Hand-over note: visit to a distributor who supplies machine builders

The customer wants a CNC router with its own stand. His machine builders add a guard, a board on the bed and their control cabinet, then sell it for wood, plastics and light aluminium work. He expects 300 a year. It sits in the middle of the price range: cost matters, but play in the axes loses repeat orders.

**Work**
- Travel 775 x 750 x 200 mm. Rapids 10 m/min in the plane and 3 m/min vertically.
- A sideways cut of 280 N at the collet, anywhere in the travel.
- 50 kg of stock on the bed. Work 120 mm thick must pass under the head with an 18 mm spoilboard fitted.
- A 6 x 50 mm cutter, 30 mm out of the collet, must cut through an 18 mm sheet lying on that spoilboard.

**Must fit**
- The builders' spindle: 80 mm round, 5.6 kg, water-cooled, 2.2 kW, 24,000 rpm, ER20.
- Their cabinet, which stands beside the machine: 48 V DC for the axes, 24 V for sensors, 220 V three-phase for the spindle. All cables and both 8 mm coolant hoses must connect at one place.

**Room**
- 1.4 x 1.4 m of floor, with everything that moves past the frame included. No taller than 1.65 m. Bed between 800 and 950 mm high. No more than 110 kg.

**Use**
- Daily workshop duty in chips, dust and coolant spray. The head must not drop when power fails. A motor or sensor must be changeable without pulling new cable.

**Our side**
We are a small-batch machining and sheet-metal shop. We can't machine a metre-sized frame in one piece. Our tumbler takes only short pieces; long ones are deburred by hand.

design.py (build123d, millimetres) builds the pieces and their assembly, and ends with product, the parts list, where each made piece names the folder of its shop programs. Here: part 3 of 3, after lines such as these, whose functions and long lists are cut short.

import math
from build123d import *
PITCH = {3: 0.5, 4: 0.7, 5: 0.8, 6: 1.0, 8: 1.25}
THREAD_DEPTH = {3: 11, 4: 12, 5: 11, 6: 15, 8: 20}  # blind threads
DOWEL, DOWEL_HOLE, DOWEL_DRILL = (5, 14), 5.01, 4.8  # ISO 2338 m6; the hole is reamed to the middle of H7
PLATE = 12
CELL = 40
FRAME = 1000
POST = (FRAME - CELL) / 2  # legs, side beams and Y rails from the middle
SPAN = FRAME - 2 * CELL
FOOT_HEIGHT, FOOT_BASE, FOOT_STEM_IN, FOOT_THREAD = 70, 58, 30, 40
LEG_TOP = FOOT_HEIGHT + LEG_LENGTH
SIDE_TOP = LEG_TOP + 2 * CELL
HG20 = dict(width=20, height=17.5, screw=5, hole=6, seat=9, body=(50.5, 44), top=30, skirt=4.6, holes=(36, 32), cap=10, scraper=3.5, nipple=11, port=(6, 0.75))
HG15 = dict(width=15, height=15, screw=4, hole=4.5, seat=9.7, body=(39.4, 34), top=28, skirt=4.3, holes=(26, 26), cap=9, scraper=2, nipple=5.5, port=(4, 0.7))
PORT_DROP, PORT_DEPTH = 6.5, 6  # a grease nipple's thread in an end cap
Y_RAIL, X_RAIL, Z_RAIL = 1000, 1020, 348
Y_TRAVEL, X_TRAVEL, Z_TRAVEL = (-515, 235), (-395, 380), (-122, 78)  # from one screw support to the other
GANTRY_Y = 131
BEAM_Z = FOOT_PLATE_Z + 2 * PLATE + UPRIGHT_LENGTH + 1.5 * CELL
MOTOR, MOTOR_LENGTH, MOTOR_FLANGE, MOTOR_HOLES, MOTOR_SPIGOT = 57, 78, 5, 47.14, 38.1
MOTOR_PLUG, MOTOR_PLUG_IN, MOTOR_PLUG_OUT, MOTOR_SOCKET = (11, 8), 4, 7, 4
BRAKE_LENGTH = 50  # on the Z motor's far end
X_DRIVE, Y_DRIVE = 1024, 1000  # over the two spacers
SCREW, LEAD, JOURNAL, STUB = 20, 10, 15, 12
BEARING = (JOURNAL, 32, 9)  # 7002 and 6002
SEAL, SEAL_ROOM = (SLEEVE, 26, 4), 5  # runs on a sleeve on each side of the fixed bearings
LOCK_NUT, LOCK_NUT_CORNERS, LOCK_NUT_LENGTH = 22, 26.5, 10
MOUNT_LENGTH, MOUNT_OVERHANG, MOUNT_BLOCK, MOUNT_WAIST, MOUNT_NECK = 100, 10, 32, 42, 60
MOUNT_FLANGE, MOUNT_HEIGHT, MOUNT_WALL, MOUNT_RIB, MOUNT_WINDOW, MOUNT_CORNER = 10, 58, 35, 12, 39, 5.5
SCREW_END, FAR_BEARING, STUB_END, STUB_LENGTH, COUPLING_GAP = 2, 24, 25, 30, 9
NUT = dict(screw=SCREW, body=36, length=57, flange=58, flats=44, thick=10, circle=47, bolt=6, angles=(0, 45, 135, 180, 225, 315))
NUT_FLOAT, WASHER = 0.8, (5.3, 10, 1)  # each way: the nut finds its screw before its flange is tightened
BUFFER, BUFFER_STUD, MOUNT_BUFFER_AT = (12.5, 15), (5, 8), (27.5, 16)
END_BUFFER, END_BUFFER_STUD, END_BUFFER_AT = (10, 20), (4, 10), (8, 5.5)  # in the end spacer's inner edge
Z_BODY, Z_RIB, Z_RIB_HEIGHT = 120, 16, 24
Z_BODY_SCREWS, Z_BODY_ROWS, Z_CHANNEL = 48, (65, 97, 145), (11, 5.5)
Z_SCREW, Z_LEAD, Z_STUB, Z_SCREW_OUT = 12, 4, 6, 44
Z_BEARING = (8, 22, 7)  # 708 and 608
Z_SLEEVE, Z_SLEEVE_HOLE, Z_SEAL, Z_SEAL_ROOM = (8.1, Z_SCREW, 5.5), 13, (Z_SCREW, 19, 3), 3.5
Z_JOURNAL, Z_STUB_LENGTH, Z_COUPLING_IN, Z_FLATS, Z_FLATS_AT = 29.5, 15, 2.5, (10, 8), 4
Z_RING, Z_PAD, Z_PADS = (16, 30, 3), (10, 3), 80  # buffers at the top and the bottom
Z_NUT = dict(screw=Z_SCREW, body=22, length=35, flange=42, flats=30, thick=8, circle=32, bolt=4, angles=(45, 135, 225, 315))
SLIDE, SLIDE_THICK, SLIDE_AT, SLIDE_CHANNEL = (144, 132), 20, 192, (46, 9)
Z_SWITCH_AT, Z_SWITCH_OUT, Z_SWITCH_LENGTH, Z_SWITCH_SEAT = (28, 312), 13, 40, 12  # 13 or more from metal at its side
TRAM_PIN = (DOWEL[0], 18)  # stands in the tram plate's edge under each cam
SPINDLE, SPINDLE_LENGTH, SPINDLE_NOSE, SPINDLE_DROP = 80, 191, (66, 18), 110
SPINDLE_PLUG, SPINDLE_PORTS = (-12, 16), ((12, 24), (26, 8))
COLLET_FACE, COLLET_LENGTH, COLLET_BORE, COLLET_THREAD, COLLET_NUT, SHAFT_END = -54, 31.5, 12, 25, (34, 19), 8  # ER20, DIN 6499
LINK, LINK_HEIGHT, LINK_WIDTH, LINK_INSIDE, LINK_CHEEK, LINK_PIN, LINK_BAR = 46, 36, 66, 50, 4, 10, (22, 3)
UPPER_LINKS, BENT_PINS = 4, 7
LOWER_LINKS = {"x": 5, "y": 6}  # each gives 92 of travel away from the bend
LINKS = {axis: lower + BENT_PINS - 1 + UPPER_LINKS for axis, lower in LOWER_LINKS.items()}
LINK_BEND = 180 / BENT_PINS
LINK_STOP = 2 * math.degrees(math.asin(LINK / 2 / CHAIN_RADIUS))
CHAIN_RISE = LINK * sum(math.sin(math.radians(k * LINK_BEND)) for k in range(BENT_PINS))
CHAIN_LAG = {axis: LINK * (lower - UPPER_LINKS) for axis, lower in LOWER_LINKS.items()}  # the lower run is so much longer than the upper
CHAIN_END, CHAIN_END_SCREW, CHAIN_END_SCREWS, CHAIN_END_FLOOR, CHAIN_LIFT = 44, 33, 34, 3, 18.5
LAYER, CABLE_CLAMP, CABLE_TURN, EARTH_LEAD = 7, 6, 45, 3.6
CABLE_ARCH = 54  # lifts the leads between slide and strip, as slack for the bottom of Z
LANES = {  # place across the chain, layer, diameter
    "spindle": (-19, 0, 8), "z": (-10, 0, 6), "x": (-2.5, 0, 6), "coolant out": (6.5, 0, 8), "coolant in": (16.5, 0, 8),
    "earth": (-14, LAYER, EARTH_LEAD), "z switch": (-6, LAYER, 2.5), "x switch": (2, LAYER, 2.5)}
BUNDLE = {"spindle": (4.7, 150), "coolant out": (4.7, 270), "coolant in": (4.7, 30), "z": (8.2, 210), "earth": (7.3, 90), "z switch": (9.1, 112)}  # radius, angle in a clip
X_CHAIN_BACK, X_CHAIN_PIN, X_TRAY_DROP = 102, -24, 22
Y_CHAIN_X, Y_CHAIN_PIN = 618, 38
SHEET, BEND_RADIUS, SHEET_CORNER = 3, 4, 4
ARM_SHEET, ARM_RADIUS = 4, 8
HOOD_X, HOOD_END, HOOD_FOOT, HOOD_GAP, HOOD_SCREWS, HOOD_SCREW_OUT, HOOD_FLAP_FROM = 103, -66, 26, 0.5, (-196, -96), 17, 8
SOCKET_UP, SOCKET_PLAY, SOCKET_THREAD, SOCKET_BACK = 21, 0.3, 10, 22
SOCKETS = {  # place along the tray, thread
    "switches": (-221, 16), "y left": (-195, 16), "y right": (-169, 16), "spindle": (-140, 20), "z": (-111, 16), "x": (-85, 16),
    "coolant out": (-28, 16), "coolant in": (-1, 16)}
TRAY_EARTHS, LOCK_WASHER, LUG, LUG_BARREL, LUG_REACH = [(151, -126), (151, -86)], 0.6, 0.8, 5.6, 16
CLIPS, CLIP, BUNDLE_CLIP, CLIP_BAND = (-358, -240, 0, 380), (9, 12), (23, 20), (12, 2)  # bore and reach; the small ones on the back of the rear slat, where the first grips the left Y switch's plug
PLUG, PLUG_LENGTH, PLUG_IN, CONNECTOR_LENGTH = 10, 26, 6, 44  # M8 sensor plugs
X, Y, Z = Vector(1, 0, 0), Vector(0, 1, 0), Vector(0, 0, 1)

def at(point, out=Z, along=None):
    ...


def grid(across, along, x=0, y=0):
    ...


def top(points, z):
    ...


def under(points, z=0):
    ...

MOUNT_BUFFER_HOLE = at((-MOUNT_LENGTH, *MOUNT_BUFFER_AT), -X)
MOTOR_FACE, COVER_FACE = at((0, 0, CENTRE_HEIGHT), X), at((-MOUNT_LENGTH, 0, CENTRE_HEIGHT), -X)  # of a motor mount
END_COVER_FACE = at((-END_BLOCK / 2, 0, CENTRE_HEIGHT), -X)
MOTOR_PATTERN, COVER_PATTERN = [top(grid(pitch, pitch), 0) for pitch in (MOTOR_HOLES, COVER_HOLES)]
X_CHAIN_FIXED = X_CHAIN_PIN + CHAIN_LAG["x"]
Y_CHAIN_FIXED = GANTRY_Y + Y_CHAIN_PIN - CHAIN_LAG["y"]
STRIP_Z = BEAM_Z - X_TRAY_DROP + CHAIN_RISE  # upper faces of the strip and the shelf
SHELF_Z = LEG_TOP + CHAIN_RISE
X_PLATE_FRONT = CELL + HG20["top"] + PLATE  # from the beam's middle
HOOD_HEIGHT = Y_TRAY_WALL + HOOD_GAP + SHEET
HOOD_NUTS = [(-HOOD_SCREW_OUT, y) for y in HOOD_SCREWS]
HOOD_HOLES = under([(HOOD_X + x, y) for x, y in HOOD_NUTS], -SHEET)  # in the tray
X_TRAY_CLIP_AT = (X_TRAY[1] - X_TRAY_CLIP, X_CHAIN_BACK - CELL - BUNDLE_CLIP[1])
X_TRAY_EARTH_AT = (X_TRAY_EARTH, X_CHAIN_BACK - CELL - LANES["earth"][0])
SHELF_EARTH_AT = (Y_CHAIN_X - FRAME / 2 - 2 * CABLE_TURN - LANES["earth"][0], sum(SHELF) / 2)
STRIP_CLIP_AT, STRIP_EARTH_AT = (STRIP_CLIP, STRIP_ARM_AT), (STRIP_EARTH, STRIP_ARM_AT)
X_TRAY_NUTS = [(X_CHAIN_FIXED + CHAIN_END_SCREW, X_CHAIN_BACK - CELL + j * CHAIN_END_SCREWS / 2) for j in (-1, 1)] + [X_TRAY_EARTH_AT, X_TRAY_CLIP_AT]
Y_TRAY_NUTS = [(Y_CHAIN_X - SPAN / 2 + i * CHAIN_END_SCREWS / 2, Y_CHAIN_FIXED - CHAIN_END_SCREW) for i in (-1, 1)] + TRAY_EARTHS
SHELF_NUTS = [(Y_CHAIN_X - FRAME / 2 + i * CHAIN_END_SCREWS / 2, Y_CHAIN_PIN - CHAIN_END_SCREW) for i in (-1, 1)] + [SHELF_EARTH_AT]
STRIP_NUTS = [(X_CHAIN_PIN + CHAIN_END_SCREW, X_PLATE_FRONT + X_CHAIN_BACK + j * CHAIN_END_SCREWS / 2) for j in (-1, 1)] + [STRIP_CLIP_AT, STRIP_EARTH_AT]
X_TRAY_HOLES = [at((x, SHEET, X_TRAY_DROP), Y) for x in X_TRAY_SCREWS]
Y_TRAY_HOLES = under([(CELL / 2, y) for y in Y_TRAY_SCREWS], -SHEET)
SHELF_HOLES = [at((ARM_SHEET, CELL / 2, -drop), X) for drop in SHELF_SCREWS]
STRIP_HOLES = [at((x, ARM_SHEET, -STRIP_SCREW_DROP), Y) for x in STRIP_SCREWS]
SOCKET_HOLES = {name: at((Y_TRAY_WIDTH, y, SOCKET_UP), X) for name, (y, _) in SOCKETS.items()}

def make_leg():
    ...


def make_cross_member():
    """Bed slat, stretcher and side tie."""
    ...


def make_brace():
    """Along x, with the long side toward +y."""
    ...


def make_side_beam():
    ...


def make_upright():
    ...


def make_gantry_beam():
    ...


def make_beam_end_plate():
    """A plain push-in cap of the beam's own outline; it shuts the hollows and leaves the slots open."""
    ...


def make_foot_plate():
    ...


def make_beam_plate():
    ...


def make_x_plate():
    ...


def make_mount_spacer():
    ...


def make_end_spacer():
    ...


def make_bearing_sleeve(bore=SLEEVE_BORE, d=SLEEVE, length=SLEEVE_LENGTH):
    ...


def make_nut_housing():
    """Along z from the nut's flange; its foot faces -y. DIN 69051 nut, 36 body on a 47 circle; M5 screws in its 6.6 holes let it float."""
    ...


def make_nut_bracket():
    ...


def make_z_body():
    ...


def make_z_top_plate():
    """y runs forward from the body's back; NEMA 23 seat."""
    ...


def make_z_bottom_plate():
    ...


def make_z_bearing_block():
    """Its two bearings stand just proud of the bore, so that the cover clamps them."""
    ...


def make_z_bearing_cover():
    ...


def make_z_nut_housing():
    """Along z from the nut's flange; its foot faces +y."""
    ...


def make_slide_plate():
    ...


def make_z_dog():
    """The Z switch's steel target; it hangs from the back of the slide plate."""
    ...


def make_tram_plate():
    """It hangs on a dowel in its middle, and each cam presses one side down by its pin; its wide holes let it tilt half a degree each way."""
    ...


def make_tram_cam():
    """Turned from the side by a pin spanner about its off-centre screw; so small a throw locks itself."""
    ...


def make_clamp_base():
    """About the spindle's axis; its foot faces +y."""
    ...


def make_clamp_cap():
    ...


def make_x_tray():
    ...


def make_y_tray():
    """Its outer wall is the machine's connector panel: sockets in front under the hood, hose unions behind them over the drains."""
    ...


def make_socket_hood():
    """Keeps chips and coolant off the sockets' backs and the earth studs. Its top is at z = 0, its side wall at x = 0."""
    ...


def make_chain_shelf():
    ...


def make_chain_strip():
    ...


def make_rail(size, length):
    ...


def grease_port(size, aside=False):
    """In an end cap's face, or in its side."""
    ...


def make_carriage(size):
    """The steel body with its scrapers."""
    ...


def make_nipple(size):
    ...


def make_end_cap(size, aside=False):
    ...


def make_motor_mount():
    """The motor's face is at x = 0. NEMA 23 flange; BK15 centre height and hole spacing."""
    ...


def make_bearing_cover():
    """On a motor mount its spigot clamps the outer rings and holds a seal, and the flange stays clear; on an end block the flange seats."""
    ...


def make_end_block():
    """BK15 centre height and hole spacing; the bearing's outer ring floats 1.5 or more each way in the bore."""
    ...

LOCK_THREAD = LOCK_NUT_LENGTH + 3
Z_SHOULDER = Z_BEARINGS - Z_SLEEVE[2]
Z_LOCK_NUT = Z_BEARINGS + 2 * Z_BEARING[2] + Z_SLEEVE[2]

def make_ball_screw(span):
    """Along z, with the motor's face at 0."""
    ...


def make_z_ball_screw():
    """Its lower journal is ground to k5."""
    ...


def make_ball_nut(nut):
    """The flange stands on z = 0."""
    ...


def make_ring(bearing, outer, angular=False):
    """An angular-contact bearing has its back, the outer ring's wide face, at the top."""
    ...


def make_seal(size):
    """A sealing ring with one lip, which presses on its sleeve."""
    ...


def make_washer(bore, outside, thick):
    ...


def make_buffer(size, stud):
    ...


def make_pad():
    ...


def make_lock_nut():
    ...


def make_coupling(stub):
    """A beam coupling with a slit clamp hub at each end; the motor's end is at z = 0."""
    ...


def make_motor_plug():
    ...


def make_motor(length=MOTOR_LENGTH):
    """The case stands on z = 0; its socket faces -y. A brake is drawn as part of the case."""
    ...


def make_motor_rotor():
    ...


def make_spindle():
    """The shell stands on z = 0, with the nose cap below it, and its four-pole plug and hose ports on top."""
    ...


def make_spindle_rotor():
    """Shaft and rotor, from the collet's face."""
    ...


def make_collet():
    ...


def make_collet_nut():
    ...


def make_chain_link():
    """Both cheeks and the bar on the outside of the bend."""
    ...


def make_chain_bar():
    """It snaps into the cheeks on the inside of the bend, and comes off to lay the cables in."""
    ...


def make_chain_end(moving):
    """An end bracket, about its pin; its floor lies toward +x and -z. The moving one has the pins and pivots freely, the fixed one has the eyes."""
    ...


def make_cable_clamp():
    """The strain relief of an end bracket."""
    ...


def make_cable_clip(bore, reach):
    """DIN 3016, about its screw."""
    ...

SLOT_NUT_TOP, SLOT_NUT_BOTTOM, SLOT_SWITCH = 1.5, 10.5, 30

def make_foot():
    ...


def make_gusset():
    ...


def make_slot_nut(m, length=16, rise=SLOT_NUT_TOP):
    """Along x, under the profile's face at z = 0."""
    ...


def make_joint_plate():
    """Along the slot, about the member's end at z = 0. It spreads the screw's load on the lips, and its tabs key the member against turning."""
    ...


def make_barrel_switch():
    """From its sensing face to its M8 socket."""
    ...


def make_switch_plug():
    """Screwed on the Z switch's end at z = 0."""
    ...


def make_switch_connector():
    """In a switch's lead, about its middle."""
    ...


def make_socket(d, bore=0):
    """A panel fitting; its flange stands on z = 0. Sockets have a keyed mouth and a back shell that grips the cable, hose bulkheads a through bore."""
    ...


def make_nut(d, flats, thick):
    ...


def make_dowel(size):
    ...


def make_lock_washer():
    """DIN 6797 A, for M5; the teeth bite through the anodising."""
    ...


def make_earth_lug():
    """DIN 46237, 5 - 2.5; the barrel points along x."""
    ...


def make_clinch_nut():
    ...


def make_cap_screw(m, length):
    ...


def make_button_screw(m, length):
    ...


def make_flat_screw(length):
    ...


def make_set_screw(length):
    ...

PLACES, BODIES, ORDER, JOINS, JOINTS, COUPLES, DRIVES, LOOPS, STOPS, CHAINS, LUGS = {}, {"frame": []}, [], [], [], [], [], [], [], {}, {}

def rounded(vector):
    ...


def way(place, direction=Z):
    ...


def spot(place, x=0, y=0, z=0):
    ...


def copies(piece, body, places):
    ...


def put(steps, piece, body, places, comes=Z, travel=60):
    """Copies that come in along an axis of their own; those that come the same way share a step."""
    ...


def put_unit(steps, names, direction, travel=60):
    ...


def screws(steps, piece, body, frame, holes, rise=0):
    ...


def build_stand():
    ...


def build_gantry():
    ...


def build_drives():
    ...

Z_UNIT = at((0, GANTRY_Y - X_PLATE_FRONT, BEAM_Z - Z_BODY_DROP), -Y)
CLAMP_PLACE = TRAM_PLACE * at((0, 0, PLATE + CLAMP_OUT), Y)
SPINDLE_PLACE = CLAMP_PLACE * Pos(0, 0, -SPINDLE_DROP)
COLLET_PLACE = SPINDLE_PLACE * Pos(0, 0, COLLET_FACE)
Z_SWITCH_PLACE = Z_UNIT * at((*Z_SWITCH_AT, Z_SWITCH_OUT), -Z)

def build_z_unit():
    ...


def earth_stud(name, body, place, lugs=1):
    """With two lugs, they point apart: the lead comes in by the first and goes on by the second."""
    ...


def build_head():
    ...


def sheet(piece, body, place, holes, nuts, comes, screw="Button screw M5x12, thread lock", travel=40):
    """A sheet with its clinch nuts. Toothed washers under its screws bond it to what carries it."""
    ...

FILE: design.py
def bends(axis, travel=0):
    """The angle at each pin of a chain whose moving end has gone so far from its bend: the bend rolls on, and tightens a little between two pins.
    Left of X -368 the bend reaches the moving end, whose pin has no stop: the last link swings down there, by 37 degrees at the buffer."""
    start, full = LOWER_LINKS[axis] - travel / (2 * LINK), LINK_BEND
    for _ in range(40):
        headings = [min(max((k + 1 - start) * full, 0), 180) for k in range(LINKS[axis])]
        lag, rise = [LINK * sum(side(math.radians(a)) for a in headings) for side in (math.cos, math.sin)]
        start, full = start + (CHAIN_LAG[axis] - travel - lag) / (2 * LINK), full * rise / CHAIN_RISE
    return [round(after - before, 6) for before, after in zip([0, *headings], headings)]


def build_chain(axis, frame, fixed, moving):
    """frame: at the fixed end's pin, with x pointing away from the bend."""
    holes = top([(CHAIN_END_SCREW, j * CHAIN_END_SCREWS / 2) for j in (-1, 1)], CHAIN_END_FLOOR - CHAIN_LIFT)
    mirrored = Rot(0, 0, 180 * (axis == "x"))
    put_unit(ORDER, copies("Drag chain fixed end", fixed, [frame]) + copies("Cable clamp", fixed, [frame * Pos(CHAIN_END - CABLE_CLAMP / 2, 0, 0) * mirrored]), Z)
    screws(ORDER, "Button screw M5x10, thread lock", fixed, frame, holes)
    place, on, route = frame * Rot(0, 180, 0), fixed, [(fixed, frame * Rot(0, 180, 0) * Pos(-CHAIN_END, 0, 0))]
    for k, bend in enumerate(bends(axis)):
        place, body = place * Rot(0, bend, 0), f"{axis} chain link {k + 1}"
        ORDER.append({"put": copies("Drag chain link", body, [place]) + copies("Drag chain bar", body, [place]), "in_place": "opened"})  # the cheeks are sprung over the last link's pins
        swing = [round(-bend, 2), round(LINK_STOP - bend, 2)]
        JOINTS.append({"name": f"{axis} chain pin {k + 1}", "type": "hinge", "on": on, "moves": body, "at": spot(place), "axis": way(frame, Y), "range": swing, "limp": True})
        route.append((body, place * Pos(LINK / 2, 0, 0)))
        place, on = place * Pos(LINK, 0, 0), body
    ORDER.append({"put": copies("Drag chain moving end", moving, [place]) + copies("Cable clamp", moving, [place * mirrored]), "in_place": "opened"})
    screws(ORDER, "Button screw M5x10, thread lock", moving, place, holes)
    LOOPS.append({"between": [on, moving], "at": spot(place), "axis": way(frame, Y)})
    CHAINS[axis] = (route + [(moving, place)])[::-1]


X_TRAY_PLACE = Pos(0, GANTRY_Y + CELL, BEAM_Z - X_TRAY_DROP)
Y_TRAY_PLACE = Pos(SPAN / 2, 0, LEG_TOP)
SHELF_PLACE = Pos(FRAME / 2, GANTRY_Y, SHELF_Z)
STRIP_PLACE = Pos(0, GANTRY_Y - X_PLATE_FRONT, STRIP_Z)
HEAD_CLIP, TRAY_CLIP = STRIP_PLACE * at((*STRIP_CLIP_AT, 0), Z, -Y), X_TRAY_PLACE * Pos(*X_TRAY_CLIP_AT)
CONNECTORS = {  # each in the lead of a switch that lies in a slot
    "y left switch": ("frame", at((CLIPS[0], FRAME / 2 + CLIP_BAND[1] + CLIP[0] / 2, LEG_TOP + CELL / 2 - CLIP[1]), X)),  # in the first clip behind the bed
    "y right switch": ("frame", Y_TRAY_PLACE * at((114, 358, 10.5), -Y)),  # on the motor cables, between drive and chain
    "x switch": ("gantry", at((466, GANTRY_Y + CELL + PLUG / 2, BEAM_Z + 28), X))}
SOCKET_PIECES = {"spindle": "Spindle socket", "z": "Z motor socket", "coolant in": "Hose bulkhead", "coolant out": "Hose bulkhead", "switches": "Switch socket"}


def fit_clips(piece, body, places):
    put(ORDER, piece, body, places)
    screws(ORDER, "Button screw M5x12, thread lock", body, Location(), places, CLIP_BAND[1])


def build_cable_ways():
    sheet("Y chain tray", "frame", Y_TRAY_PLACE, Y_TRAY_HOLES, under(Y_TRAY_NUTS, -SHEET), -Z)
    for k, name in enumerate(("inlet", "y tray")):
        earth_stud(name, "frame", Y_TRAY_PLACE * Pos(*TRAY_EARTHS[k]) * Rot(0, 0, 90 * k))
    for name, (_, d) in SOCKETS.items():
        put(ORDER, SOCKET_PIECES.get(name, "Motor socket"), "frame", [Y_TRAY_PLACE * SOCKET_HOLES[name]], Z, 40)
        put(ORDER, f"Panel nut M{d}", "frame", [Y_TRAY_PLACE * SOCKET_HOLES[name] * at((0, 0, -SHEET), -Z)], Z, 25)
    hood = Pos(HOOD_X, 0, HOOD_HEIGHT)
    sheet("Socket hood", "frame", Y_TRAY_PLACE * hood, [hood.inverse() * hole for hole in HOOD_HOLES], top(HOOD_NUTS, SHEET - HOOD_HEIGHT), -Y, "Button screw M5x10, thread lock", 200)
    fit_clips("Cable clip", "frame", [at((x, FRAME / 2, LEG_TOP + CELL / 2), Y) for x in CLIPS])
    sheet("Chain shelf", "gantry", SHELF_PLACE, SHELF_HOLES, under(SHELF_NUTS, -ARM_SHEET), X)
    sheet("X chain tray", "gantry", X_TRAY_PLACE, X_TRAY_HOLES, under(X_TRAY_NUTS, -SHEET), Y)
    sheet("Chain strip", "carriage", STRIP_PLACE, STRIP_HOLES, under(STRIP_NUTS, -ARM_SHEET), Y)
    earth_stud("shelf", "gantry", SHELF_PLACE * Pos(*SHELF_EARTH_AT) * Rot(0, 0, 90), 2)
    earth_stud("x tray", "gantry", X_TRAY_PLACE * Pos(*X_TRAY_EARTH_AT) * Rot(0, 0, 180), 2)
    earth_stud("strip", "carriage", STRIP_PLACE * Pos(*STRIP_EARTH_AT) * Rot(0, 0, -90), 2)
    fit_clips("Bundle clip", "gantry", [TRAY_CLIP])
    fit_clips("Bundle clip", "carriage", [HEAD_CLIP])
    for body, place in CONNECTORS.values():
        put(ORDER, "Switch connector", body, [place], -Z, 20)
    JOINS.append(["Switch connector-1", "Cable clip-1", "press"])
    build_chain("y", at((Y_CHAIN_X, Y_CHAIN_FIXED, LEG_TOP + CHAIN_LIFT), Z, -Y), "frame", "gantry")
    build_chain("x", at((X_CHAIN_FIXED, GANTRY_Y + X_CHAIN_BACK, BEAM_Z - X_TRAY_DROP + CHAIN_LIFT)), "gantry", "carriage")


# ---------------------------------------------------------------- cables and hoses
def point(body, where, heading):
    return [body, rounded(where), rounded(Vector(heading).normalized())]


def along_chain(axis, name):
    """The bundle lies flat and doesn't twist, so the X chain's lanes are those of the Y chain turned over."""
    across, layer, _ = LANES[name]
    y, z = (-across, layer) if axis == "x" else (across, -layer)
    return [[body, spot(place, 0, y, z), way(place, -X)] for body, place in CHAINS[axis]]


def to_socket(name, x, z, aside=0):
    """Along the Y tray and into the back of a socket."""
    mouth = Vector(spot(Y_TRAY_PLACE * SOCKET_HOLES[name], x=aside, z=-SOCKET_BACK))
    return [point("frame", (x, mouth.Y + min(mouth.X - x, 40), z), -Y), point("frame", mouth, X), point("frame", mouth + (6, 0, 0), X)]


def at_lug(stud, lug, sense):
    body, place = LUGS[stud][lug]
    return [point(body, spot(place, LUG_REACH - 3, 0, LUG_BARREL / 2), way(place, X * sense))]


def through_clip(body, clip, name, sense, turn=0):
    radius, angle = BUNDLE[name][0], math.radians(BUNDLE[name][1] + turn)
    y, z = BUNDLE_CLIP[1] - radius * math.cos(angle), CLIP_BAND[1] + BUNDLE_CLIP[0] / 2 - sense * radius * math.sin(angle)
    return [point(body, spot(clip, sense * x, y, z), way(clip, X * sense)) for x in (-CLIP_BAND[0] / 2, CLIP_BAND[0] / 2)]


def plugged(name, lead, extension):
    """A switch's own lead to its connector, and the cable from there on."""
    body, place = CONNECTORS[name]
    plug, socket = [point(body, spot(place, z=k * CONNECTOR_LENGTH / 2), way(place)) for k in (-1, 1)]
    return {f"{name} lead": lead + [plug], name: [socket] + extension}


def shelf_loop(name):
    """Forward beside the upright, and round over the shelf into the Y chain."""
    across, layer, _ = LANES[name]
    r, x, y, z = CABLE_TURN + across, Y_CHAIN_X - CABLE_TURN, GANTRY_Y + Y_CHAIN_PIN - CHAIN_END, SHELF_Z + CHAIN_LIFT - layer
    return [point("gantry", where, heading) for where, heading in (((x - r, y + CELL + 10, z), -Y), ((x - r, y, z), -Y), ((x, y - r, z), X), ((x + r, y, z), Y))]


def through_y_chain(name, socket, shift=0):
    across, layer, _ = LANES[name]
    return shelf_loop(name) + along_chain("y", name) + to_socket(socket, Y_CHAIN_X + across + shift, LEG_TOP + CHAIN_LIFT + layer + (4 if layer else 0))


def through_x_chain(name):
    across, layer, _ = LANES[name]
    return [point("carriage", (X_CHAIN_PIN + CHAIN_END + 7, GANTRY_Y + X_CHAIN_BACK - across, STRIP_Z + CHAIN_LIFT + layer), -X)] + along_chain("x", name)


def off_x_tray(name):
    """The lined clip at the tray's end holds the bundle clear of the edge."""
    across, layer, _ = LANES[name]
    falling = point("gantry", (Y_CHAIN_X - 2 * CABLE_TURN - across - 35, GANTRY_Y + X_CHAIN_BACK - across, BEAM_Z - 55 - 2 * layer), (4, -1, -5))
    return through_clip("gantry", TRAY_CLIP, name, 1) + [falling]


def head_cables(z_motor):
    """From the spindle an arch, which gives Z its slack, leads round the slide to the clip on the chain strip."""
    def arch(name, outlet):
        held = through_clip("carriage", HEAD_CLIP, name, -1, -60)
        x, _, z = held[0][1]
        return [point("slide", spot(SPINDLE_PLACE, *outlet), Z), point("carriage", (2 * x - 92, -24, 2 * z - STRIP_Z + CABLE_ARCH), (1, 2, 0.3))] + held

    outlets = {"spindle": (*SPINDLE_PLUG, SPINDLE_LENGTH + 36), "coolant in": (*SPINDLE_PORTS[0], SPINDLE_LENGTH + 3), "coolant out": (*SPINDLE_PORTS[1], SPINDLE_LENGTH + 3)}
    starts = {name: arch(name, outlet) for name, outlet in outlets.items()}
    starts["z"] = [point("carriage", *z_motor), point("carriage", (66, 175, STRIP_Z + 52), (1, 3, -2))]
    starts["z switch"] = [point("carriage", spot(Z_SWITCH_PLACE, z=Z_SWITCH_LENGTH + PLUG_LENGTH - PLUG_IN), Y), point("carriage", (56, 200, STRIP_Z + 33), Y)]
    shifts = {"z": 16, "coolant out": 3}
    return {name: start + through_x_chain(name) + off_x_tray(name) + through_y_chain(name, "switches" if "switch" in name else name, shifts.get(name, 0)) for name, start in starts.items()}


def earth_leads():
    """From the clamp by the studs on strip, X tray and shelf to the Y tray, and from there to the spindle socket's earth pin."""
    behind_spindle = [point("slide", spot(CLAMP_PLACE, 26.5, 49, z), Z) for z in (43, 85)]
    over_slide = point("carriage", (98, -30, STRIP_Z + CABLE_ARCH), (1, 2, 0.3))
    shell = Y_TRAY_PLACE * SOCKET_HOLES["spindle"]
    return {
        "earth to the slide": at_lug("clamp", 0, 1) + behind_spindle + [over_slide] + at_lug("strip", 0, -1),
        "earth to the carriage": at_lug("strip", 1, 1) + through_x_chain("earth") + at_lug("x tray", 0, -1),
        "earth on the gantry": at_lug("x tray", 1, 1) + off_x_tray("earth") + at_lug("shelf", 0, -1),
        "earth to the gantry": at_lug("shelf", 1, 1) + shelf_loop("earth")[2:] + along_chain("y", "earth") + [point("frame", (Y_CHAIN_X - 10, -26, LEG_TOP + 23), (0, -3, -1))] + at_lug("y tray", 0, -1),
        "earth inlet": [point("frame", spot(shell, 3, -4.5, z), -X) for z in (6 - SOCKET_BACK, -SOCKET_BACK)] + at_lug("inlet", 0, -1)}


def cables():
    leads = dict(zip(("y left", "y right", "x", "z"), [(spot(plug, z=MOTOR_PLUG_OUT), way(plug)) for plug in PLACES["Motor plug"]]))
    left, right, across = [Vector(spot(place, SLOT_SWITCH / 2, 0, -6)) for place in PLACES["Home switch"]]
    floor, behind = LEG_TOP + 3.5, FRAME / 2

    def behind_bed(out, x):
        """Through the clips on the rear slat, and round the corner into the tray."""
        clipped = [point("frame", spot(clip, 0, CLIP[1], out), X) for clip in PLACES["Cable clip"][1:]]
        return clipped + [point("frame", (530, behind + out, floor + 1), X), point("frame", (x, behind - 30, floor), -Y)]

    def past_chain(x, then=None):
        """Along the tray's floor beside the chain, and then outward to pass under the hood."""
        return [point("frame", (x, 34, floor), -Y)] + ([point("frame", (then, -16, floor), -Y)] if then else [])

    def out_of_slot(switch, side):
        """A Y switch's lead stays in its slot as far as the nut bracket can run, and comes out under the motor mount."""
        return (switch, Y), (switch + (side * 2, 15, 1), (side * 0.4, 1, 0)), (switch + (side * 10, 23, -5), (side * 0.7, 0.1, -1))

    off_beam = ((across, X), (across + (13, 1.5, 7.6), (2, 1, 0.9)), (across + (20, 15, 10), (0.2, 1, 0)), (across + (23, 26, -2), (0.2, 0.1, -1)))
    down_beam = (((510, GANTRY_Y + 54, BEAM_Z), (0.3, 0.3, -1)), ((517, GANTRY_Y + 66, BEAM_Z - 80), (0.1, -0.1, -1)))
    behind_beam = (leads["x"], ((570, GANTRY_Y + 72, BEAM_Z + 94), (-3, 1, -1)), ((532, GANTRY_Y + 74, BEAM_Z + 36), (-1, 0, -5)), ((531, GANTRY_Y + 72, BEAM_Z - 70), -Z))
    under_left_beam = (*out_of_slot(left, -1), (left + (-13, 20, -19), (0.2, 0, -1)), (left + (-3, 24, -28), (1, 0.5, 0)), ((-440, behind - 20, floor - 11), (1, 1, 0)), ((-415, behind + 5, floor - 6), (1, 0.1, 0.4)))
    off_right_beam = (*out_of_slot(right, 1), (right + (15, 14, -17), (0.2, -1, -0.2)), (right + (46, 8, -16), X))
    runs = {**head_cables(leads["z"]), **earth_leads()}
    runs |= plugged("x switch", [point("gantry", *p) for p in off_beam], [point("gantry", *p) for p in down_beam] + through_y_chain("x switch", "switches"))
    runs["x"] = [point("gantry", *p) for p in behind_beam] + through_y_chain("x", "x", 16)
    runs["y left"] = [point("frame", *leads["y left"]), point("frame", (-350, behind + 19, floor + 4.5), X)] + behind_bed(7.8, 570) + past_chain(570, 590) + to_socket("y left", 590, floor)
    runs["y right"] = [point("frame", *leads["y right"]), point("frame", (555, behind + 45, floor - 31), (0.5, -1, 0)), point("frame", (578, behind - 30, floor), -Y)] + past_chain(578, 598) + to_socket("y right", 598, floor)
    runs |= plugged("y left switch", [point("frame", *p) for p in under_left_beam], behind_bed(3.5, 564) + past_chain(564, 571) + to_socket("switches", 571, floor, -3))
    over_motor_cables = [point("frame", (574, y, LEG_TOP + 9), -Y) for y in (300, -16)]
    runs |= plugged("y right switch", [point("frame", *p) for p in off_right_beam], over_motor_cables + to_socket("switches", 581, floor, 3))
    sizes = {name: EARTH_LEAD if "earth" in name else 2.5 if "switch" in name else LANES.get(name, LANES["x"])[2] for name in runs}
    return [{"d": sizes[name], "finish": "green plastic" if "earth" in name else "black rubber", "through": run} for name, run in runs.items()]


def move(x, y, z, turns):
    pins = {f"{axis} chain pin {k + 1}": round(now - then, 2) for axis, travel in (("x", x), ("y", -y))
            for k, (now, then) in enumerate(zip(bends(axis, travel), bends(axis))) if abs(k - LOWER_LINKS[axis] - BENT_PINS // 2 + round(travel / (2 * LINK))) != 1}
    return {"move": {"x": x, "y": y, "z": z, "spindle": round(-360 * turns), **pins}, "seconds": 0.14, "steady": True}


def strokes(*ends):
    """From one end to the next, in steps of half a link."""
    return [k * LINK / 2 for a, b in zip(ends, ends[1:]) for k in (range(a + 1, b + 1) if b > a else range(a - 1, b - 1, -1))]


CONTOUR, PLUNGE = list(zip(strokes(0, -17, 16), strokes(0, 10, -22, -14))), 7
TOOL_PATH = [(x, y, max(Z_TRAVEL[0], -PLUNGE * min(k + 1, len(CONTOUR) - k - 1))) for k, (x, y) in enumerate(CONTOUR)]

if __name__ == "__main__":
    build_stand()
    build_gantry()
    build_drives()
    build_z_unit()
    build_head()
    build_cable_ways()

    def every(piece, shape):
        return [place * shape for place in PLACES[piece]]

    cross_member, ball_nut = make_cross_member(), make_ball_nut(NUT)
    assembly = Compound(children=[
        *every("Side beam", make_side_beam()),  # Side beam
        *every("Bed slat", cross_member),  # Bed slat
        *every("Side tie", cross_member),  # Side tie
        *every("Stretcher", cross_member),  # Stretcher
        *every("Leg", make_leg()),  # Leg
        *every("Brace", make_brace()),  # Brace
        *every("Levelling foot", make_foot()),  # Levelling foot
        *every("Joint plate", make_joint_plate()),  # Joint plate
        *every("Upright", make_upright()),  # Upright
        *every("Foot plate", make_foot_plate()),  # Foot plate
        *every("Beam plate", make_beam_plate()),  # Beam plate
        *every("Gusset", make_gusset()),  # Gusset
        *every("Gantry beam", make_gantry_beam()),  # Gantry beam
        *every("Beam end plate", make_beam_end_plate()),  # Beam end plate
        *every("X plate", make_x_plate()),  # X plate
        *every("Y rail", make_rail(HG20, Y_RAIL)),  # Y rail
        *every("X rail", make_rail(HG20, X_RAIL)),  # X rail
        *every("Z rail", make_rail(HG15, Z_RAIL)),  # Z rail
        *every("Carriage 20", make_carriage(HG20)),  # Carriage 20
        *every("Carriage 20 end cap", make_end_cap(HG20)),  # Carriage 20 end cap
        *every("Carriage 15", make_carriage(HG15)),  # Carriage 15
        *every("Carriage 15 end cap", make_end_cap(HG15)),  # Carriage 15 end cap
        *every("Carriage 15 side-port cap", make_end_cap(HG15, aside=True)),  # Carriage 15 side-port cap
        *every("Grease nipple 20", make_nipple(HG20)),  # Grease nipple 20
        *every("Grease nipple 15", make_nipple(HG15)),  # Grease nipple 15
        *every("Mount spacer", make_mount_spacer()),  # Mount spacer
        *every("End spacer", make_end_spacer()),  # End spacer
        *every("Motor mount", make_motor_mount()),  # Motor mount
        *every("Bearing cover", make_bearing_cover()),  # Bearing cover
        *every("End block", make_end_block()),  # End block
        *every("Bearing sleeve", make_bearing_sleeve()),  # Bearing sleeve
        *every("Shaft seal", make_seal(SEAL)),  # Shaft seal
        *every("Buffer", make_buffer(BUFFER, BUFFER_STUD)),  # Buffer
        *every("End buffer", make_buffer(END_BUFFER, END_BUFFER_STUD)),  # End buffer
        *every("Nut housing", make_nut_housing()),  # Nut housing
        *every("Nut bracket", make_nut_bracket()),  # Nut bracket

        *every("Y ball screw", make_ball_screw(Y_DRIVE)),  # Y ball screw
        *every("Y ball nut", ball_nut),  # Y ball nut
        *every("X ball screw", make_ball_screw(X_DRIVE)),  # X ball screw
        *every("X ball nut", ball_nut),  # X ball nut
        *every("Z ball screw", make_z_ball_screw()),  # Z ball screw
        *every("Z ball nut", make_ball_nut(Z_NUT)),  # Z ball nut
        *every("Bearing 7002 outer ring", make_ring(BEARING, True, angular=True)),  # Bearing 7002 outer ring
        *every("Bearing 7002 inner ring", make_ring(BEARING, False)),  # Bearing 7002 inner ring
        *every("Bearing 6002 outer ring", make_ring(BEARING, True)),  # Bearing 6002 outer ring
        *every("Bearing 6002 inner ring", make_ring(BEARING, False)),  # Bearing 6002 inner ring
        *every("Bearing 708 outer ring", make_ring(Z_BEARING, True, angular=True)),  # Bearing 708 outer ring
        *every("Bearing 708 inner ring", make_ring(Z_BEARING, False)),  # Bearing 708 inner ring
        *every("Bearing 608 outer ring", make_ring(Z_BEARING, True)),  # Bearing 608 outer ring
        *every("Bearing 608 inner ring", make_ring(Z_BEARING, False)),  # Bearing 608 inner ring
        *every("Lock nut M15", make_lock_nut()),  # Lock nut M15
        *every("Nut M8, thread lock", make_nut(8, 13, 4)),  # Nut M8, thread lock
        *every("Dowel", make_dowel(DOWEL)),  # Dowel
        *every("Tram pin", make_dowel(TRAM_PIN)),  # Tram pin
        *every("Switch dog, thread lock", make_cap_screw(5, 8)),  # Switch dog, thread lock
        *every("Thin nut M8", make_nut(8, 13, 4)),  # Thin nut M8
        *every("Coupling", make_coupling(STUB)),  # Coupling
        *every("Z coupling", make_coupling(Z_STUB)),  # Z coupling
        *every("Stepper motor", make_motor()),  # Stepper motor
        *every("Stepper rotor", make_motor_rotor()),  # Stepper rotor
        *every("Z stepper motor", make_motor(MOTOR_LENGTH + BRAKE_LENGTH)),  # Z stepper motor
        *every("Z stepper rotor", make_motor_rotor()),  # Z stepper rotor
        *every("Motor plug", make_motor_plug()),  # Motor plug
        *every("Z body", make_z_body()),  # Z body
        *every("Z top plate", make_z_top_plate()),  # Z top plate
        *every("Z bottom plate", make_z_bottom_plate()),  # Z bottom plate
        *every("Z bearing block", make_z_bearing_block()),  # Z bearing block
        *every("Z bearing cover", make_z_bearing_cover()),  # Z bearing cover
        *every("Z bearing sleeve", make_bearing_sleeve(*Z_SLEEVE)),  # Z bearing sleeve
        *every("Z shaft seal", make_seal(Z_SEAL)),  # Z shaft seal
        *every("Z buffer ring", make_washer(*Z_RING)),  # Z buffer ring
        *every("Z buffer pad", make_pad()),  # Z buffer pad
        *every("Z nut housing", make_z_nut_housing()),  # Z nut housing
        *every("Slide plate", make_slide_plate()),  # Slide plate
        *every("Z dog", make_z_dog()),  # Z dog
        *every("Tram plate", make_tram_plate()),  # Tram plate
        *every("Tram cam", make_tram_cam()),  # Tram cam
        *every("Clamp base", make_clamp_base()),  # Clamp base
        *every("Clamp cap", make_clamp_cap()),  # Clamp cap
        *every("Spindle", make_spindle()),  # Spindle
        *every("Spindle rotor", make_spindle_rotor()),  # Spindle rotor
        *every("Collet", make_collet()),  # Collet
        *every("Collet nut", make_collet_nut()),  # Collet nut
        *every("X chain tray", make_x_tray()),  # X chain tray
        *every("Y chain tray", make_y_tray()),  # Y chain tray
        *every("Socket hood", make_socket_hood()),  # Socket hood
        *every("Chain shelf", make_chain_shelf()),  # Chain shelf
        *every("Chain strip", make_chain_strip()),  # Chain strip
        *every("Drag chain link", make_chain_link()),  # Drag chain link
        *every("Drag chain bar", make_chain_bar()),  # Drag chain bar
        *every("Drag chain fixed end", make_chain_end(False)),  # Drag chain fixed end
        *every("Drag chain moving end", make_chain_end(True)),  # Drag chain moving end
        *every("Cable clamp", make_cable_clamp()),  # Cable clamp
        *every("Cable clip", make_cable_clip(*CLIP)),  # Cable clip
        *every("Bundle clip", make_cable_clip(*BUNDLE_CLIP)),  # Bundle clip
        *every("Home switch", make_slot_nut(5, SLOT_SWITCH, 0)),  # Home switch
        *every("Z home switch", make_barrel_switch()),  # Z home switch
        *every("Z switch plug", make_switch_plug()),  # Z switch plug
        *every("Switch connector", make_switch_connector()),  # Switch connector
        *every("Motor socket", make_socket(16)),  # Motor socket
        *every("Z motor socket", make_socket(16)),  # Z motor socket
        *every("Switch socket", make_socket(16)),  # Switch socket
        *every("Spindle socket", make_socket(20)),  # Spindle socket
        *every("Hose bulkhead", make_socket(16, 8)),  # Hose bulkhead
        *every("Panel nut M16", make_nut(16, 19, 3)),  # Panel nut M16
        *every("Panel nut M20", make_nut(20, 23, 3)),  # Panel nut M20
        *every("Earth lock washer", make_lock_washer()),  # Earth lock washer
        *every("Earth lug", make_earth_lug()),  # Earth lug
        *every("Earth stud", make_button_screw(5, 10)),  # Earth stud
        *every("Clinch nut M5", make_clinch_nut()),  # Clinch nut M5
        *every("Washer M5", make_washer(*WASHER)),  # Washer M5
        *every("Earth slot nut M5", make_slot_nut(5)),  # Earth slot nut M5
        *every("Slot nut M5", make_slot_nut(5)),  # Slot nut M5
        *every("Slot nut M6", make_slot_nut(6)),  # Slot nut M6
        *every("Cap screw M3x12", make_cap_screw(3, 12)),  # Cap screw M3x12
        *every("Cap screw M4x12", make_cap_screw(4, 12)),  # Cap screw M4x12
        *every("Cap screw M4x16", make_cap_screw(4, 16)),  # Cap screw M4x16
        *every("Cap screw M4x20", make_cap_screw(4, 20)),  # Cap screw M4x20
        *every("Cap screw M5x12", make_cap_screw(5, 12)),  # Cap screw M5x12
        *every("Cap screw M5x16", make_cap_screw(5, 16)),  # Cap screw M5x16
        *every("Cap screw M5x20", make_cap_screw(5, 20)),  # Cap screw M5x20
        *every("Cap screw M5x30", make_cap_screw(5, 30)),  # Cap screw M5x30
        *every("Cap screw M6x35", make_cap_screw(6, 35)),  # Cap screw M6x35
        *every("Cap screw M6x40", make_cap_screw(6, 40)),  # Cap screw M6x40
        *every("Button screw M5x10, thread lock", make_button_screw(5, 10)),  # Button screw M5x10, thread lock
        *every("Button screw M5x12, thread lock", make_button_screw(5, 12)),  # Button screw M5x12, thread lock
        *every("Button screw M6x16", make_button_screw(6, 16)),  # Button screw M6x16
        *every("Button screw M6x20", make_button_screw(6, 20)),  # Button screw M6x20
        *every("Button screw M8x20, thread lock", make_button_screw(8, 20)),  # Button screw M8x20, thread lock
        *every("Flat screw M5x20", make_flat_screw(20)),  # Flat screw M5x20
        *every("Set screw M5x10", make_set_screw(10)),  # Set screw M5x10
    ])

    def made(folder, finish, material="aluminium 6061-T6"):
        return {"folder": folder, "material": material, "finish": finish}

    def bought(name, finish="steel", material="steel", **more):
        return {"bought": name, "finish": finish, "material": material, **more}

    def thread(d, pitch, start, end, male=False):
        return {"male": male, "d": d, "pitch": pitch, "from": list(start), "to": list(end)}

    def tapped(face, holes, m, depth=None):
        return [thread(m, PITCH[m], spot(face * hole), spot(face * hole, z=-(depth or THREAD_DEPTH[m]))) for hole in holes]

    def stud_thread(m, length):
        return [thread(m, PITCH[m], (0, 0, 0), (0, 0, -length), True)]

    def carriage_threads(size):
        m = size["screw"]
        return [thread(m, PITCH[m], (x, y, size["top"]), (x, y, size["top"] - m - 1)) for x, y in grid(*size["holes"])]

    def port_thread(size, aside=False):
        port = grease_port(size, aside)
        return [thread(*size["port"], spot(port), spot(port, z=-PORT_DEPTH - 2.5))]

    def nipple_thread(size):
        return [thread(*size["port"], (0, 0, 0), (0, 0, -size["scraper"] - PORT_DEPTH), True)]

    def screw_threads(span):
        ends = (-STUB_END - STUB_LENGTH - LOCK_THREAD, SCREW_END - span - MOUNT_OVERHANG)
        return [thread(JOURNAL, 1, (0, 0, z), (0, 0, z + LOCK_THREAD), True) for z in ends]

    CLEAR, BLACK, EXTRUDED, BENT = "aluminium", "#1e1e1e anodised aluminium", "aluminium 6063-T6", "aluminium 5052-H32"
    STOCK = "anodised aluminium"  # T-slot profile is bought anodised; its cut ends and holes stay bare
    GUIDE_20, GUIDE_15 = "HGR20 profile rail guide with HGH20CA carriages", "HGR15 profile rail guide with HGH15CA carriages"
    X_SET, Y_SET, Z_SET = "ball screw SFU2010 x 1007, machined ends, with nut", "ball screw SFU2010 x 983, machined ends, with nut", "ball screw SFU1204 x 344, machined ends, with nut"
    BRAKED = "stepper motor NEMA 23, 57 x 128, 1.4 N m, 3 A, sealed to IP65, with spring-applied brake 24 V, 1 N m"
    STEPPER, SPINDLE_UNIT = "stepper motor NEMA 23, 57 x 78, 1.4 N m, 3 A, sealed to IP65", "spindle motor 80 mm, water-cooled, 2.2 kW 220 V 8 A 24000 rpm, ER20"
    SUPPORTS = "screw support set for 15 mm journals, centre height 28: fixed support in a NEMA 23 motor bracket and floating end block, with covers and collars"
    CHAIN = "drag chain 25 x 50, R85, with snap-on bars, one rigid and one pivoting end bracket, and strain reliefs"
    PAIR = "angular contact ball bearing {} AC 2RS, {} x {} x {}, of a pair matched back to back (DB) for light preload"
    SLOT_THREAD = ((0, 0, -SLOT_NUT_TOP), (0, 0, -SLOT_NUT_BOTTOM))
    BRIGHT = ("Cap screw M5x20", "Flat screw M5x20")
    STANDARDS = {"Cap": "ISO4762", "Button": "ISO7380", "Flat": "ISO10642", "Set": "ISO4026"}

    product = {
        "name": "Moving-gantry CNC router on a stand",
        "yearly": 300,
        "pieces": {
            "Side beam": made("side_beam", STOCK, EXTRUDED),
            "Bed slat": made("cross_member", STOCK, EXTRUDED),
            "Side tie": made("cross_member", STOCK, EXTRUDED),
            "Stretcher": made("cross_member", STOCK, EXTRUDED),
            "Leg": made("leg", STOCK, EXTRUDED),
            "Brace": made("brace", STOCK, EXTRUDED),
            "Upright": made("upright", STOCK, EXTRUDED),
            "Gantry beam": made("gantry_beam", STOCK, EXTRUDED),
            "Beam end plate": made("beam_end_plate", "#c4c7cb plastic", "ABS"),
            "Foot plate": made("foot_plate", BLACK),
            "Beam plate": made("beam_plate", CLEAR),
            "X plate": made("x_plate", BLACK),
            "Mount spacer": made("mount_spacer", BLACK),
            "End spacer": made("end_spacer", BLACK),
            "Z bearing sleeve": made("z_bearing_sleeve", "blackened steel", "steel C45"),
            "Nut housing": made("nut_housing", CLEAR),
            "Nut bracket": made("nut_bracket", BLACK),
            "Z body": {**made("z_body", CLEAR, EXTRUDED), "threads": [thread(8, 1, (*Z_SWITCH_AT, 0), (*Z_SWITCH_AT, PLATE - Z_CHANNEL[1]))]},
            "Z top plate": made("z_top_plate", BLACK),
            "Z bottom plate": made("z_bottom_plate", BLACK),
            "Z bearing block": made("z_bearing_block", BLACK),
            "Z bearing cover": made("z_bearing_cover", BLACK),
            "Z nut housing": made("z_nut_housing", CLEAR),
            "Slide plate": made("slide_plate", BLACK),
            "Z dog": made("z_dog", "zinc steel", "mild steel S235"),
            "Tram plate": made("tram_plate", BLACK),
            "Tram cam": made("tram_cam", "stainless steel", "stainless steel 303"),
            "Clamp base": made("clamp_base", CLEAR),
            "Clamp cap": made("clamp_cap", CLEAR),
            "X chain tray": made("x_tray", CLEAR, BENT),
            "Y chain tray": made("y_tray", CLEAR, BENT),
            "Socket hood": made("socket_hood", CLEAR, BENT),
            "Chain shelf": made("chain_shelf", "zinc steel", "structural steel S355"),
            "Chain strip": made("chain_strip", "zinc steel", "structural steel S355"),
            "Gusset": bought("die-cast corner bracket 40 x 40 for slot 8", "#56689c paint", "aluminium A380"),
            "Motor mount": bought(SUPPORTS, BLACK, "aluminium", threads=tapped(MOTOR_FACE, MOTOR_PATTERN, 4, MOUNT_FLANGE) + tapped(COVER_FACE, COVER_PATTERN, 3) + tapped(Location(), [MOUNT_BUFFER_HOLE], BUFFER_STUD[0])),
            "End block": bought(SUPPORTS, BLACK, "aluminium", threads=tapped(END_COVER_FACE, COVER_PATTERN, 3)),
            "Bearing cover": bought(SUPPORTS, BLACK, "aluminium"),
            "Bearing sleeve": bought(SUPPORTS, "blackened steel", "steel C45"),
            "Y rail": bought(GUIDE_20, grams=2210),
            "X rail": bought(GUIDE_20, grams=2250),
            "Z rail": bought(GUIDE_15, grams=505),
            "Carriage 20": bought(GUIDE_20, grams=284, threads=carriage_threads(HG20)),
            "Carriage 20 end cap": bought(GUIDE_20, "#1f9a25 plastic", "acetal (POM)", grams=8, threads=port_thread(HG20)),
            "Carriage 15": bought(GUIDE_15, grams=170, threads=carriage_threads(HG15)),
            "Carriage 15 end cap": bought(GUIDE_15, "#1f9a25 plastic", "acetal (POM)", grams=5, threads=port_thread(HG15)),
            "Carriage 15 side-port cap": bought(GUIDE_15, "#1f9a25 plastic", "acetal (POM)", grams=5, threads=port_thread(HG15, aside=True)),
            "Grease nipple 20": bought(GUIDE_20, threads=nipple_thread(HG20)),
            "Grease nipple 15": bought(GUIDE_15, threads=nipple_thread(HG15)),
            "Y ball screw": bought(Y_SET, grams=2150, threads=screw_threads(Y_DRIVE)),
            "Y ball nut": bought(Y_SET, grams=340),
            "X ball screw": bought(X_SET, grams=2200, threads=screw_threads(X_DRIVE)),
            "X ball nut": bought(X_SET, grams=340),
            "Z ball screw": bought(Z_SET, grams=250, threads=[thread(8, 1, (0, 0, Z_LOCK_NUT - 2), (0, 0, Z_SHOULDER + Z_JOURNAL), True)]),
            "Z ball nut": bought(Z_SET, grams=100),
            "Bearing 7002 outer ring": bought(PAIR.format(7002, *BEARING), grams=22),
            "Bearing 7002 inner ring": bought(PAIR.format(7002, *BEARING), grams=10),
            "Bearing 708 outer ring": bought(PAIR.format(708, *Z_BEARING), grams=9),
            "Bearing 708 inner ring": bought(PAIR.format(708, *Z_BEARING), grams=4),
            "Bearing 6002 outer ring": {"bought": "BEARING 6002"},
            "Bearing 6002 inner ring": {"bought": "BEARING 6002"},
            "Bearing 608 outer ring": {"bought": "BEARING 608"},
            "Bearing 608 inner ring": {"bought": "BEARING 608"},
            "Shaft seal": bought("sealing ring G 20 x 26 x 4", "black rubber", "rubber NBR", grams=2),
            "Z shaft seal": bought("sealing ring G 12 x 19 x 3", "black rubber", "rubber NBR", grams=1),
            "Buffer": bought("polyurethane buffer 12.5 x 15, 90 Shore A, stud M5 x 8", "black rubber", "TPU", grams=5, threads=stud_thread(*BUFFER_STUD)),
            "End buffer": bought("polyurethane buffer 10 x 20, 90 Shore A, stud M4 x 10", "black rubber", "TPU", grams=4, threads=stud_thread(*END_BUFFER_STUD)),
            "Z buffer ring": bought("self-adhesive polyurethane washer 16 x 30 x 3, 90 Shore A", "black rubber", "TPU", grams=2),
            "Z buffer pad": {"bought": "FOOT 10x3"},
            "Lock nut M15": bought("square lock nut RN15, M15 x 1, with set screw", "blackened steel", grams=22, threads=[thread(JOURNAL, 1, (0, 0, 0), (0, 0, LOCK_NUT_LENGTH))]),
            "Nut M8, thread lock": {"bought": "ISO4035 M8x1"},
            "Dowel": {"bought": "ISO2338 5x14"},
            "Tram pin": {"bought": "ISO2338 5x18", "finish": "blackened steel"},
            "Switch dog, thread lock": {"bought": "ISO4762 M5x8", "finish": "blackened steel"},
            "Thin nut M8": {"bought": "ISO4035 M8x1"},
            "Coupling": bought("flexible clamp coupling D25 L30, bores 8 and 12", CLEAR, "aluminium", grams=32),
            "Z coupling": bought("flexible clamp coupling D25 L30, bores 8 and 6", CLEAR, "aluminium", grams=35),
            "Stepper motor": bought(STEPPER, "#1a1a1a paint", grams=760),
            "Stepper rotor": bought(STEPPER, grams=290),
            "Z stepper motor": bought(BRAKED, "#1a1a1a paint", grams=1210),
            "Z stepper rotor": bought(BRAKED, grams=290),
            "Motor plug": bought("sealed keyed motor plug, 6 poles, 5 A, IP65", "black plastic", "PA6", grams=3),
            "Spindle": bought(SPINDLE_UNIT, "stainless steel", "stainless steel 304", grams=4300),
            "Spindle rotor": bought(SPINDLE_UNIT, grams=1200, threads=[thread(COLLET_THREAD, 1.5, (0, 0, SHAFT_END), (0, 0, COLLET_NUT[1]), True)]),
            "Collet": bought("ER20 collet, 12 mm", material="spring steel", grams=28),
            "Collet nut": bought("ER20 collet nut, type A, M25 x 1.5", grams=60, threads=[thread(COLLET_THREAD, 1.5, (0, 0, SHAFT_END - 2), (0, 0, COLLET_NUT[1]))]),
            "Drag chain link": bought(CHAIN, "#1c1c1c plastic", "PA6-GF30", grams=34),
            "Drag chain bar": bought(CHAIN, "#1c1c1c plastic", "PA6-GF30", grams=4),
            "Drag chain fixed end": bought(CHAIN, "#1c1c1c plastic", "PA6-GF30", grams=22),
            "Drag chain moving end": bought(CHAIN, "#1c1c1c plastic", "PA6-GF30", grams=22),
            "Cable clamp": bought(CHAIN, "#1c1c1c plastic", "PA6-GF30", grams=8),
            "Cable clip": bought("P-clip DIN 3016, 9 x 12, lined", "zinc steel", grams=6),
            "Bundle clip": bought("P-clip DIN 3016, 23 x 12, lined", "black rubber", grams=11),
            "Joint plate": bought("fastening plate for slot 8 and M8, with anti-turn tabs and earthing teeth", "zinc steel", "spring steel"),
            "Levelling foot": bought("levelling foot M8 x 80, base 58", "chrome", grams=190, threads=[thread(8, PITCH[8], (0, 0, 30), (0, 0, FOOT_HEIGHT + FOOT_STEM_IN), True)]),
            "Home switch": bought("inductive home switch for slot 8, 24 V, normally closed", "black plastic", "PBT-GF30", grams=12, threads=[thread(5, PITCH[5], (0, 0, 0), SLOT_THREAD[1])]),
            "Z home switch": bought("inductive home switch M8 x 1, flush, 2 mm, 24 V, normally closed, with socket", grams=15, threads=[thread(8, 1, (0, 0, 0), (0, 0, Z_SWITCH_LENGTH), True)]),
            "Z switch plug": bought("sensor plug M8, 3 poles, keyed, IP67", "black plastic", "PA6", grams=5, threads=[thread(8, 1, (0, 0, -PLUG_IN), (0, 0, 1))]),
            "Switch connector": bought("in-line sensor plug and socket M8, 3 poles, keyed, IP67", "black plastic", "PA6", grams=8),
            **{piece: bought(name, "chrome", "brass", grams=grams, threads=[thread(d, 1, (0, 0, 0), (0, 0, -SOCKET_THREAD), True)]) for piece, name, d, grams in (
                ("Motor socket", "circular panel socket M16 with sealed back shell, IP67, 4 poles, 5 A", 16, 18),
                ("Z motor socket", "circular panel socket M16 with sealed back shell, IP67, 7 poles, 5 A", 16, 18),
                ("Switch socket", "circular panel socket M16 with sealed back shell, IP67, 6 poles, 4 A", 16, 18),
                ("Spindle socket", "circular panel socket M20 with sealed back shell, IP67, 3 poles and earth, 250 V 10 A", 20, 30),
                ("Hose bulkhead", "push-in bulkhead union for 8 mm hose", 16, 20))},
            **{f"Panel nut M{d}": bought(f"panel nut M{d} x 1", "chrome", "brass", threads=[thread(d, 1, (0, 0, 0), (0, 0, 3))]) for d in (16, 20)},
            **{f"Slot nut M{m}": bought(f"T-slot nut, slot 8, M{m}", "zinc steel", threads=[thread(m, PITCH[m], *SLOT_THREAD)]) for m in (5, 6)},
            "Earth lock washer": bought("toothed lock washer DIN 6797 A, M5", "zinc steel", "spring steel"),
            "Earth lug": bought("insulated ring terminal DIN 46237, 5 - 2.5", "chrome", "copper"),
            "Earth stud": {"bought": "ISO7380 M5x10"},
            "Clinch nut M5": {"bought": "CLINCH M5"},
            "Washer M5": {"bought": "ISO7089 M5"},
            "Earth slot nut M5": bought("T-slot nut, slot 8, M5, with earthing teeth", "zinc steel", threads=[thread(5, PITCH[5], *SLOT_THREAD)]),
            **{name: {"bought": f"{STANDARDS[name.split()[0]]} {name.split()[2].rstrip(',')}", "finish": "stainless steel" if name in BRIGHT or "Button" in name else "blackened steel"} for name in PLACES if " screw M" in name},
        },
        "bodies": BODIES,
        "joins": JOINS,  # the couplings' clamp screws and the lock nuts' set screws come with them and aren't drawn
        "joints": [
            {"name": "y", "type": "slide", "on": "frame", "moves": "gantry", "at": [-POST, GANTRY_Y, SIDE_TOP + HG20["height"] / 2], "axis": [0, 1, 0], "range": Y_TRAVEL},
            {"name": "x", "type": "slide", "on": "gantry", "moves": "carriage", "at": [0, GANTRY_Y - CELL - HG20["height"] / 2, BEAM_Z], "axis": [1, 0, 0], "range": X_TRAVEL},
            {"name": "z", "type": "slide", "on": "carriage", "moves": "slide", "at": spot(Z_UNIT, 0, SLIDE_AT, Z_RIB_HEIGHT + HG15["height"] / 2), "axis": [0, 0, 1], "range": Z_TRAVEL},
            {"name": "spindle", "type": "hinge", "on": "slide", "moves": "spindle", "at": spot(SPINDLE_PLACE), "axis": [0, 0, 1]},
            *JOINTS,
        ],
        "couples": COUPLES,
        "loops": LOOPS,
        # The ranges are the controller's limits, counted from the home switches; past each end a buffer on the screw's support is met
        # while the carriages are still on their rails. The spindle covers 775 x 645 of the bed, and reaches 100 past its front edge.
        "stops": STOPS,
        # Z has a brake of 1 N m, as its 86 N turn the screw with 0.05 N m, against only about 0.1 of detent, seals and bearing preload. Without power
        # the cabinet shorts the motor's windings, which alone would hold it to 0.3 mm a second.
        "drives": DRIVES,
        "tools": [{"on": "Collet-1", "at": spot(COLLET_PLACE), "payload_kg": 0.5}],
        # The control cabinet stands apart and is not drawn; its cables plug into the wall of the Y chain tray. It must hold:
        # 48 V, 10 A, fused: four stepper drivers, 3 A a phase, each to its motor by an M16 socket and a shielded 4 x 0.5 mm2 cable.
        #   Y left and Y right run on the frame, X through the Y chain, Z through both chains. No encoders.
        #   Z has a 7-pole socket and a shielded 6 x 0.34 mm2 cable, 6 mm thick, with two cores for its brake.
        # 24 V, 0.5 A, fused: the Z brake, through a relay that only the 48 V holds closed.
        # 220 V three-phase, 8 A, 0 to 400 Hz: an inverter behind a 16 A breaker and a type B RCD, its overload trip at 8 A, to the spindle by the M20
        #   socket and a shielded 4 x 1.0 mm2 cable through both chains. The spindle has no protector of its own.
        # 24 V, 0.2 A, fused: four normally closed home switches, each to an input of its own, by the 6-pole socket.
        #   Each motor and each switch has a plug of its own, so that it is changed without opening a chain.
        # A latching stop button: it halts the axes and has the inverter brake the spindle, while Z is still held. After 3 s a safety relay drops
        #   the contactor that feeds the 48 V supply and the inverter, and break contacts short the Z motor's windings.
        # Earth: the cable's fourth core to the spindle's shell; green-yellow 2.5 mm2 leads from the socket to studs on the Y tray, the shelf,
        #   the X tray, the strip and the clamp. Toothed washers and slot nuts bond these to the profiles, and the joint plates bond the stand.
        # Coolant: two 8 mm hoses from the bulkheads through both chains to the spindle's jacket; pump and tank stand apart.
        "cables": cables(),
        # The machine shakes: screws go in with medium thread lock, apart from the earth studs and those that set or clamp.
        # The profiles' end screws are started at their step, and tightened through the key holes once the stand is square, before the rails go on.
        #   Later a leg's screw is reached through the Y rail's end hole, with that one screw and its slot nut taken out.
        # Each ball nut is run up to its fixed bearings with its flange screws slack, and they are tightened there; on Z from below, once the slide plate is on.
        #   The Z bottom plate's screws are tightened after that, with the slide run down.
        # The stand is lifted for the feet; the cables are laid last, with the hood and the chains' bars off
        "order": ORDER,
        "show": [move(*target, 0.8 * (k + 1)) for k, target in enumerate(TOOL_PATH)],
        "carries": [{"on": ["Bed slat-2", "Bed slat-3", "Bed slat-4"], "newtons": 500}],
        "spec": {
            "grams": 85000,  # estimated from the lengths of the profiles and the catalogue masses of the bought parts
            "watts": 2700,
            "loads": [{"on": "Spindle rotor-1", "newtons": 280, "way": [0, 1, 0], "at": spot(COLLET_PLACE, z=SHAFT_END)}],
        },
    }
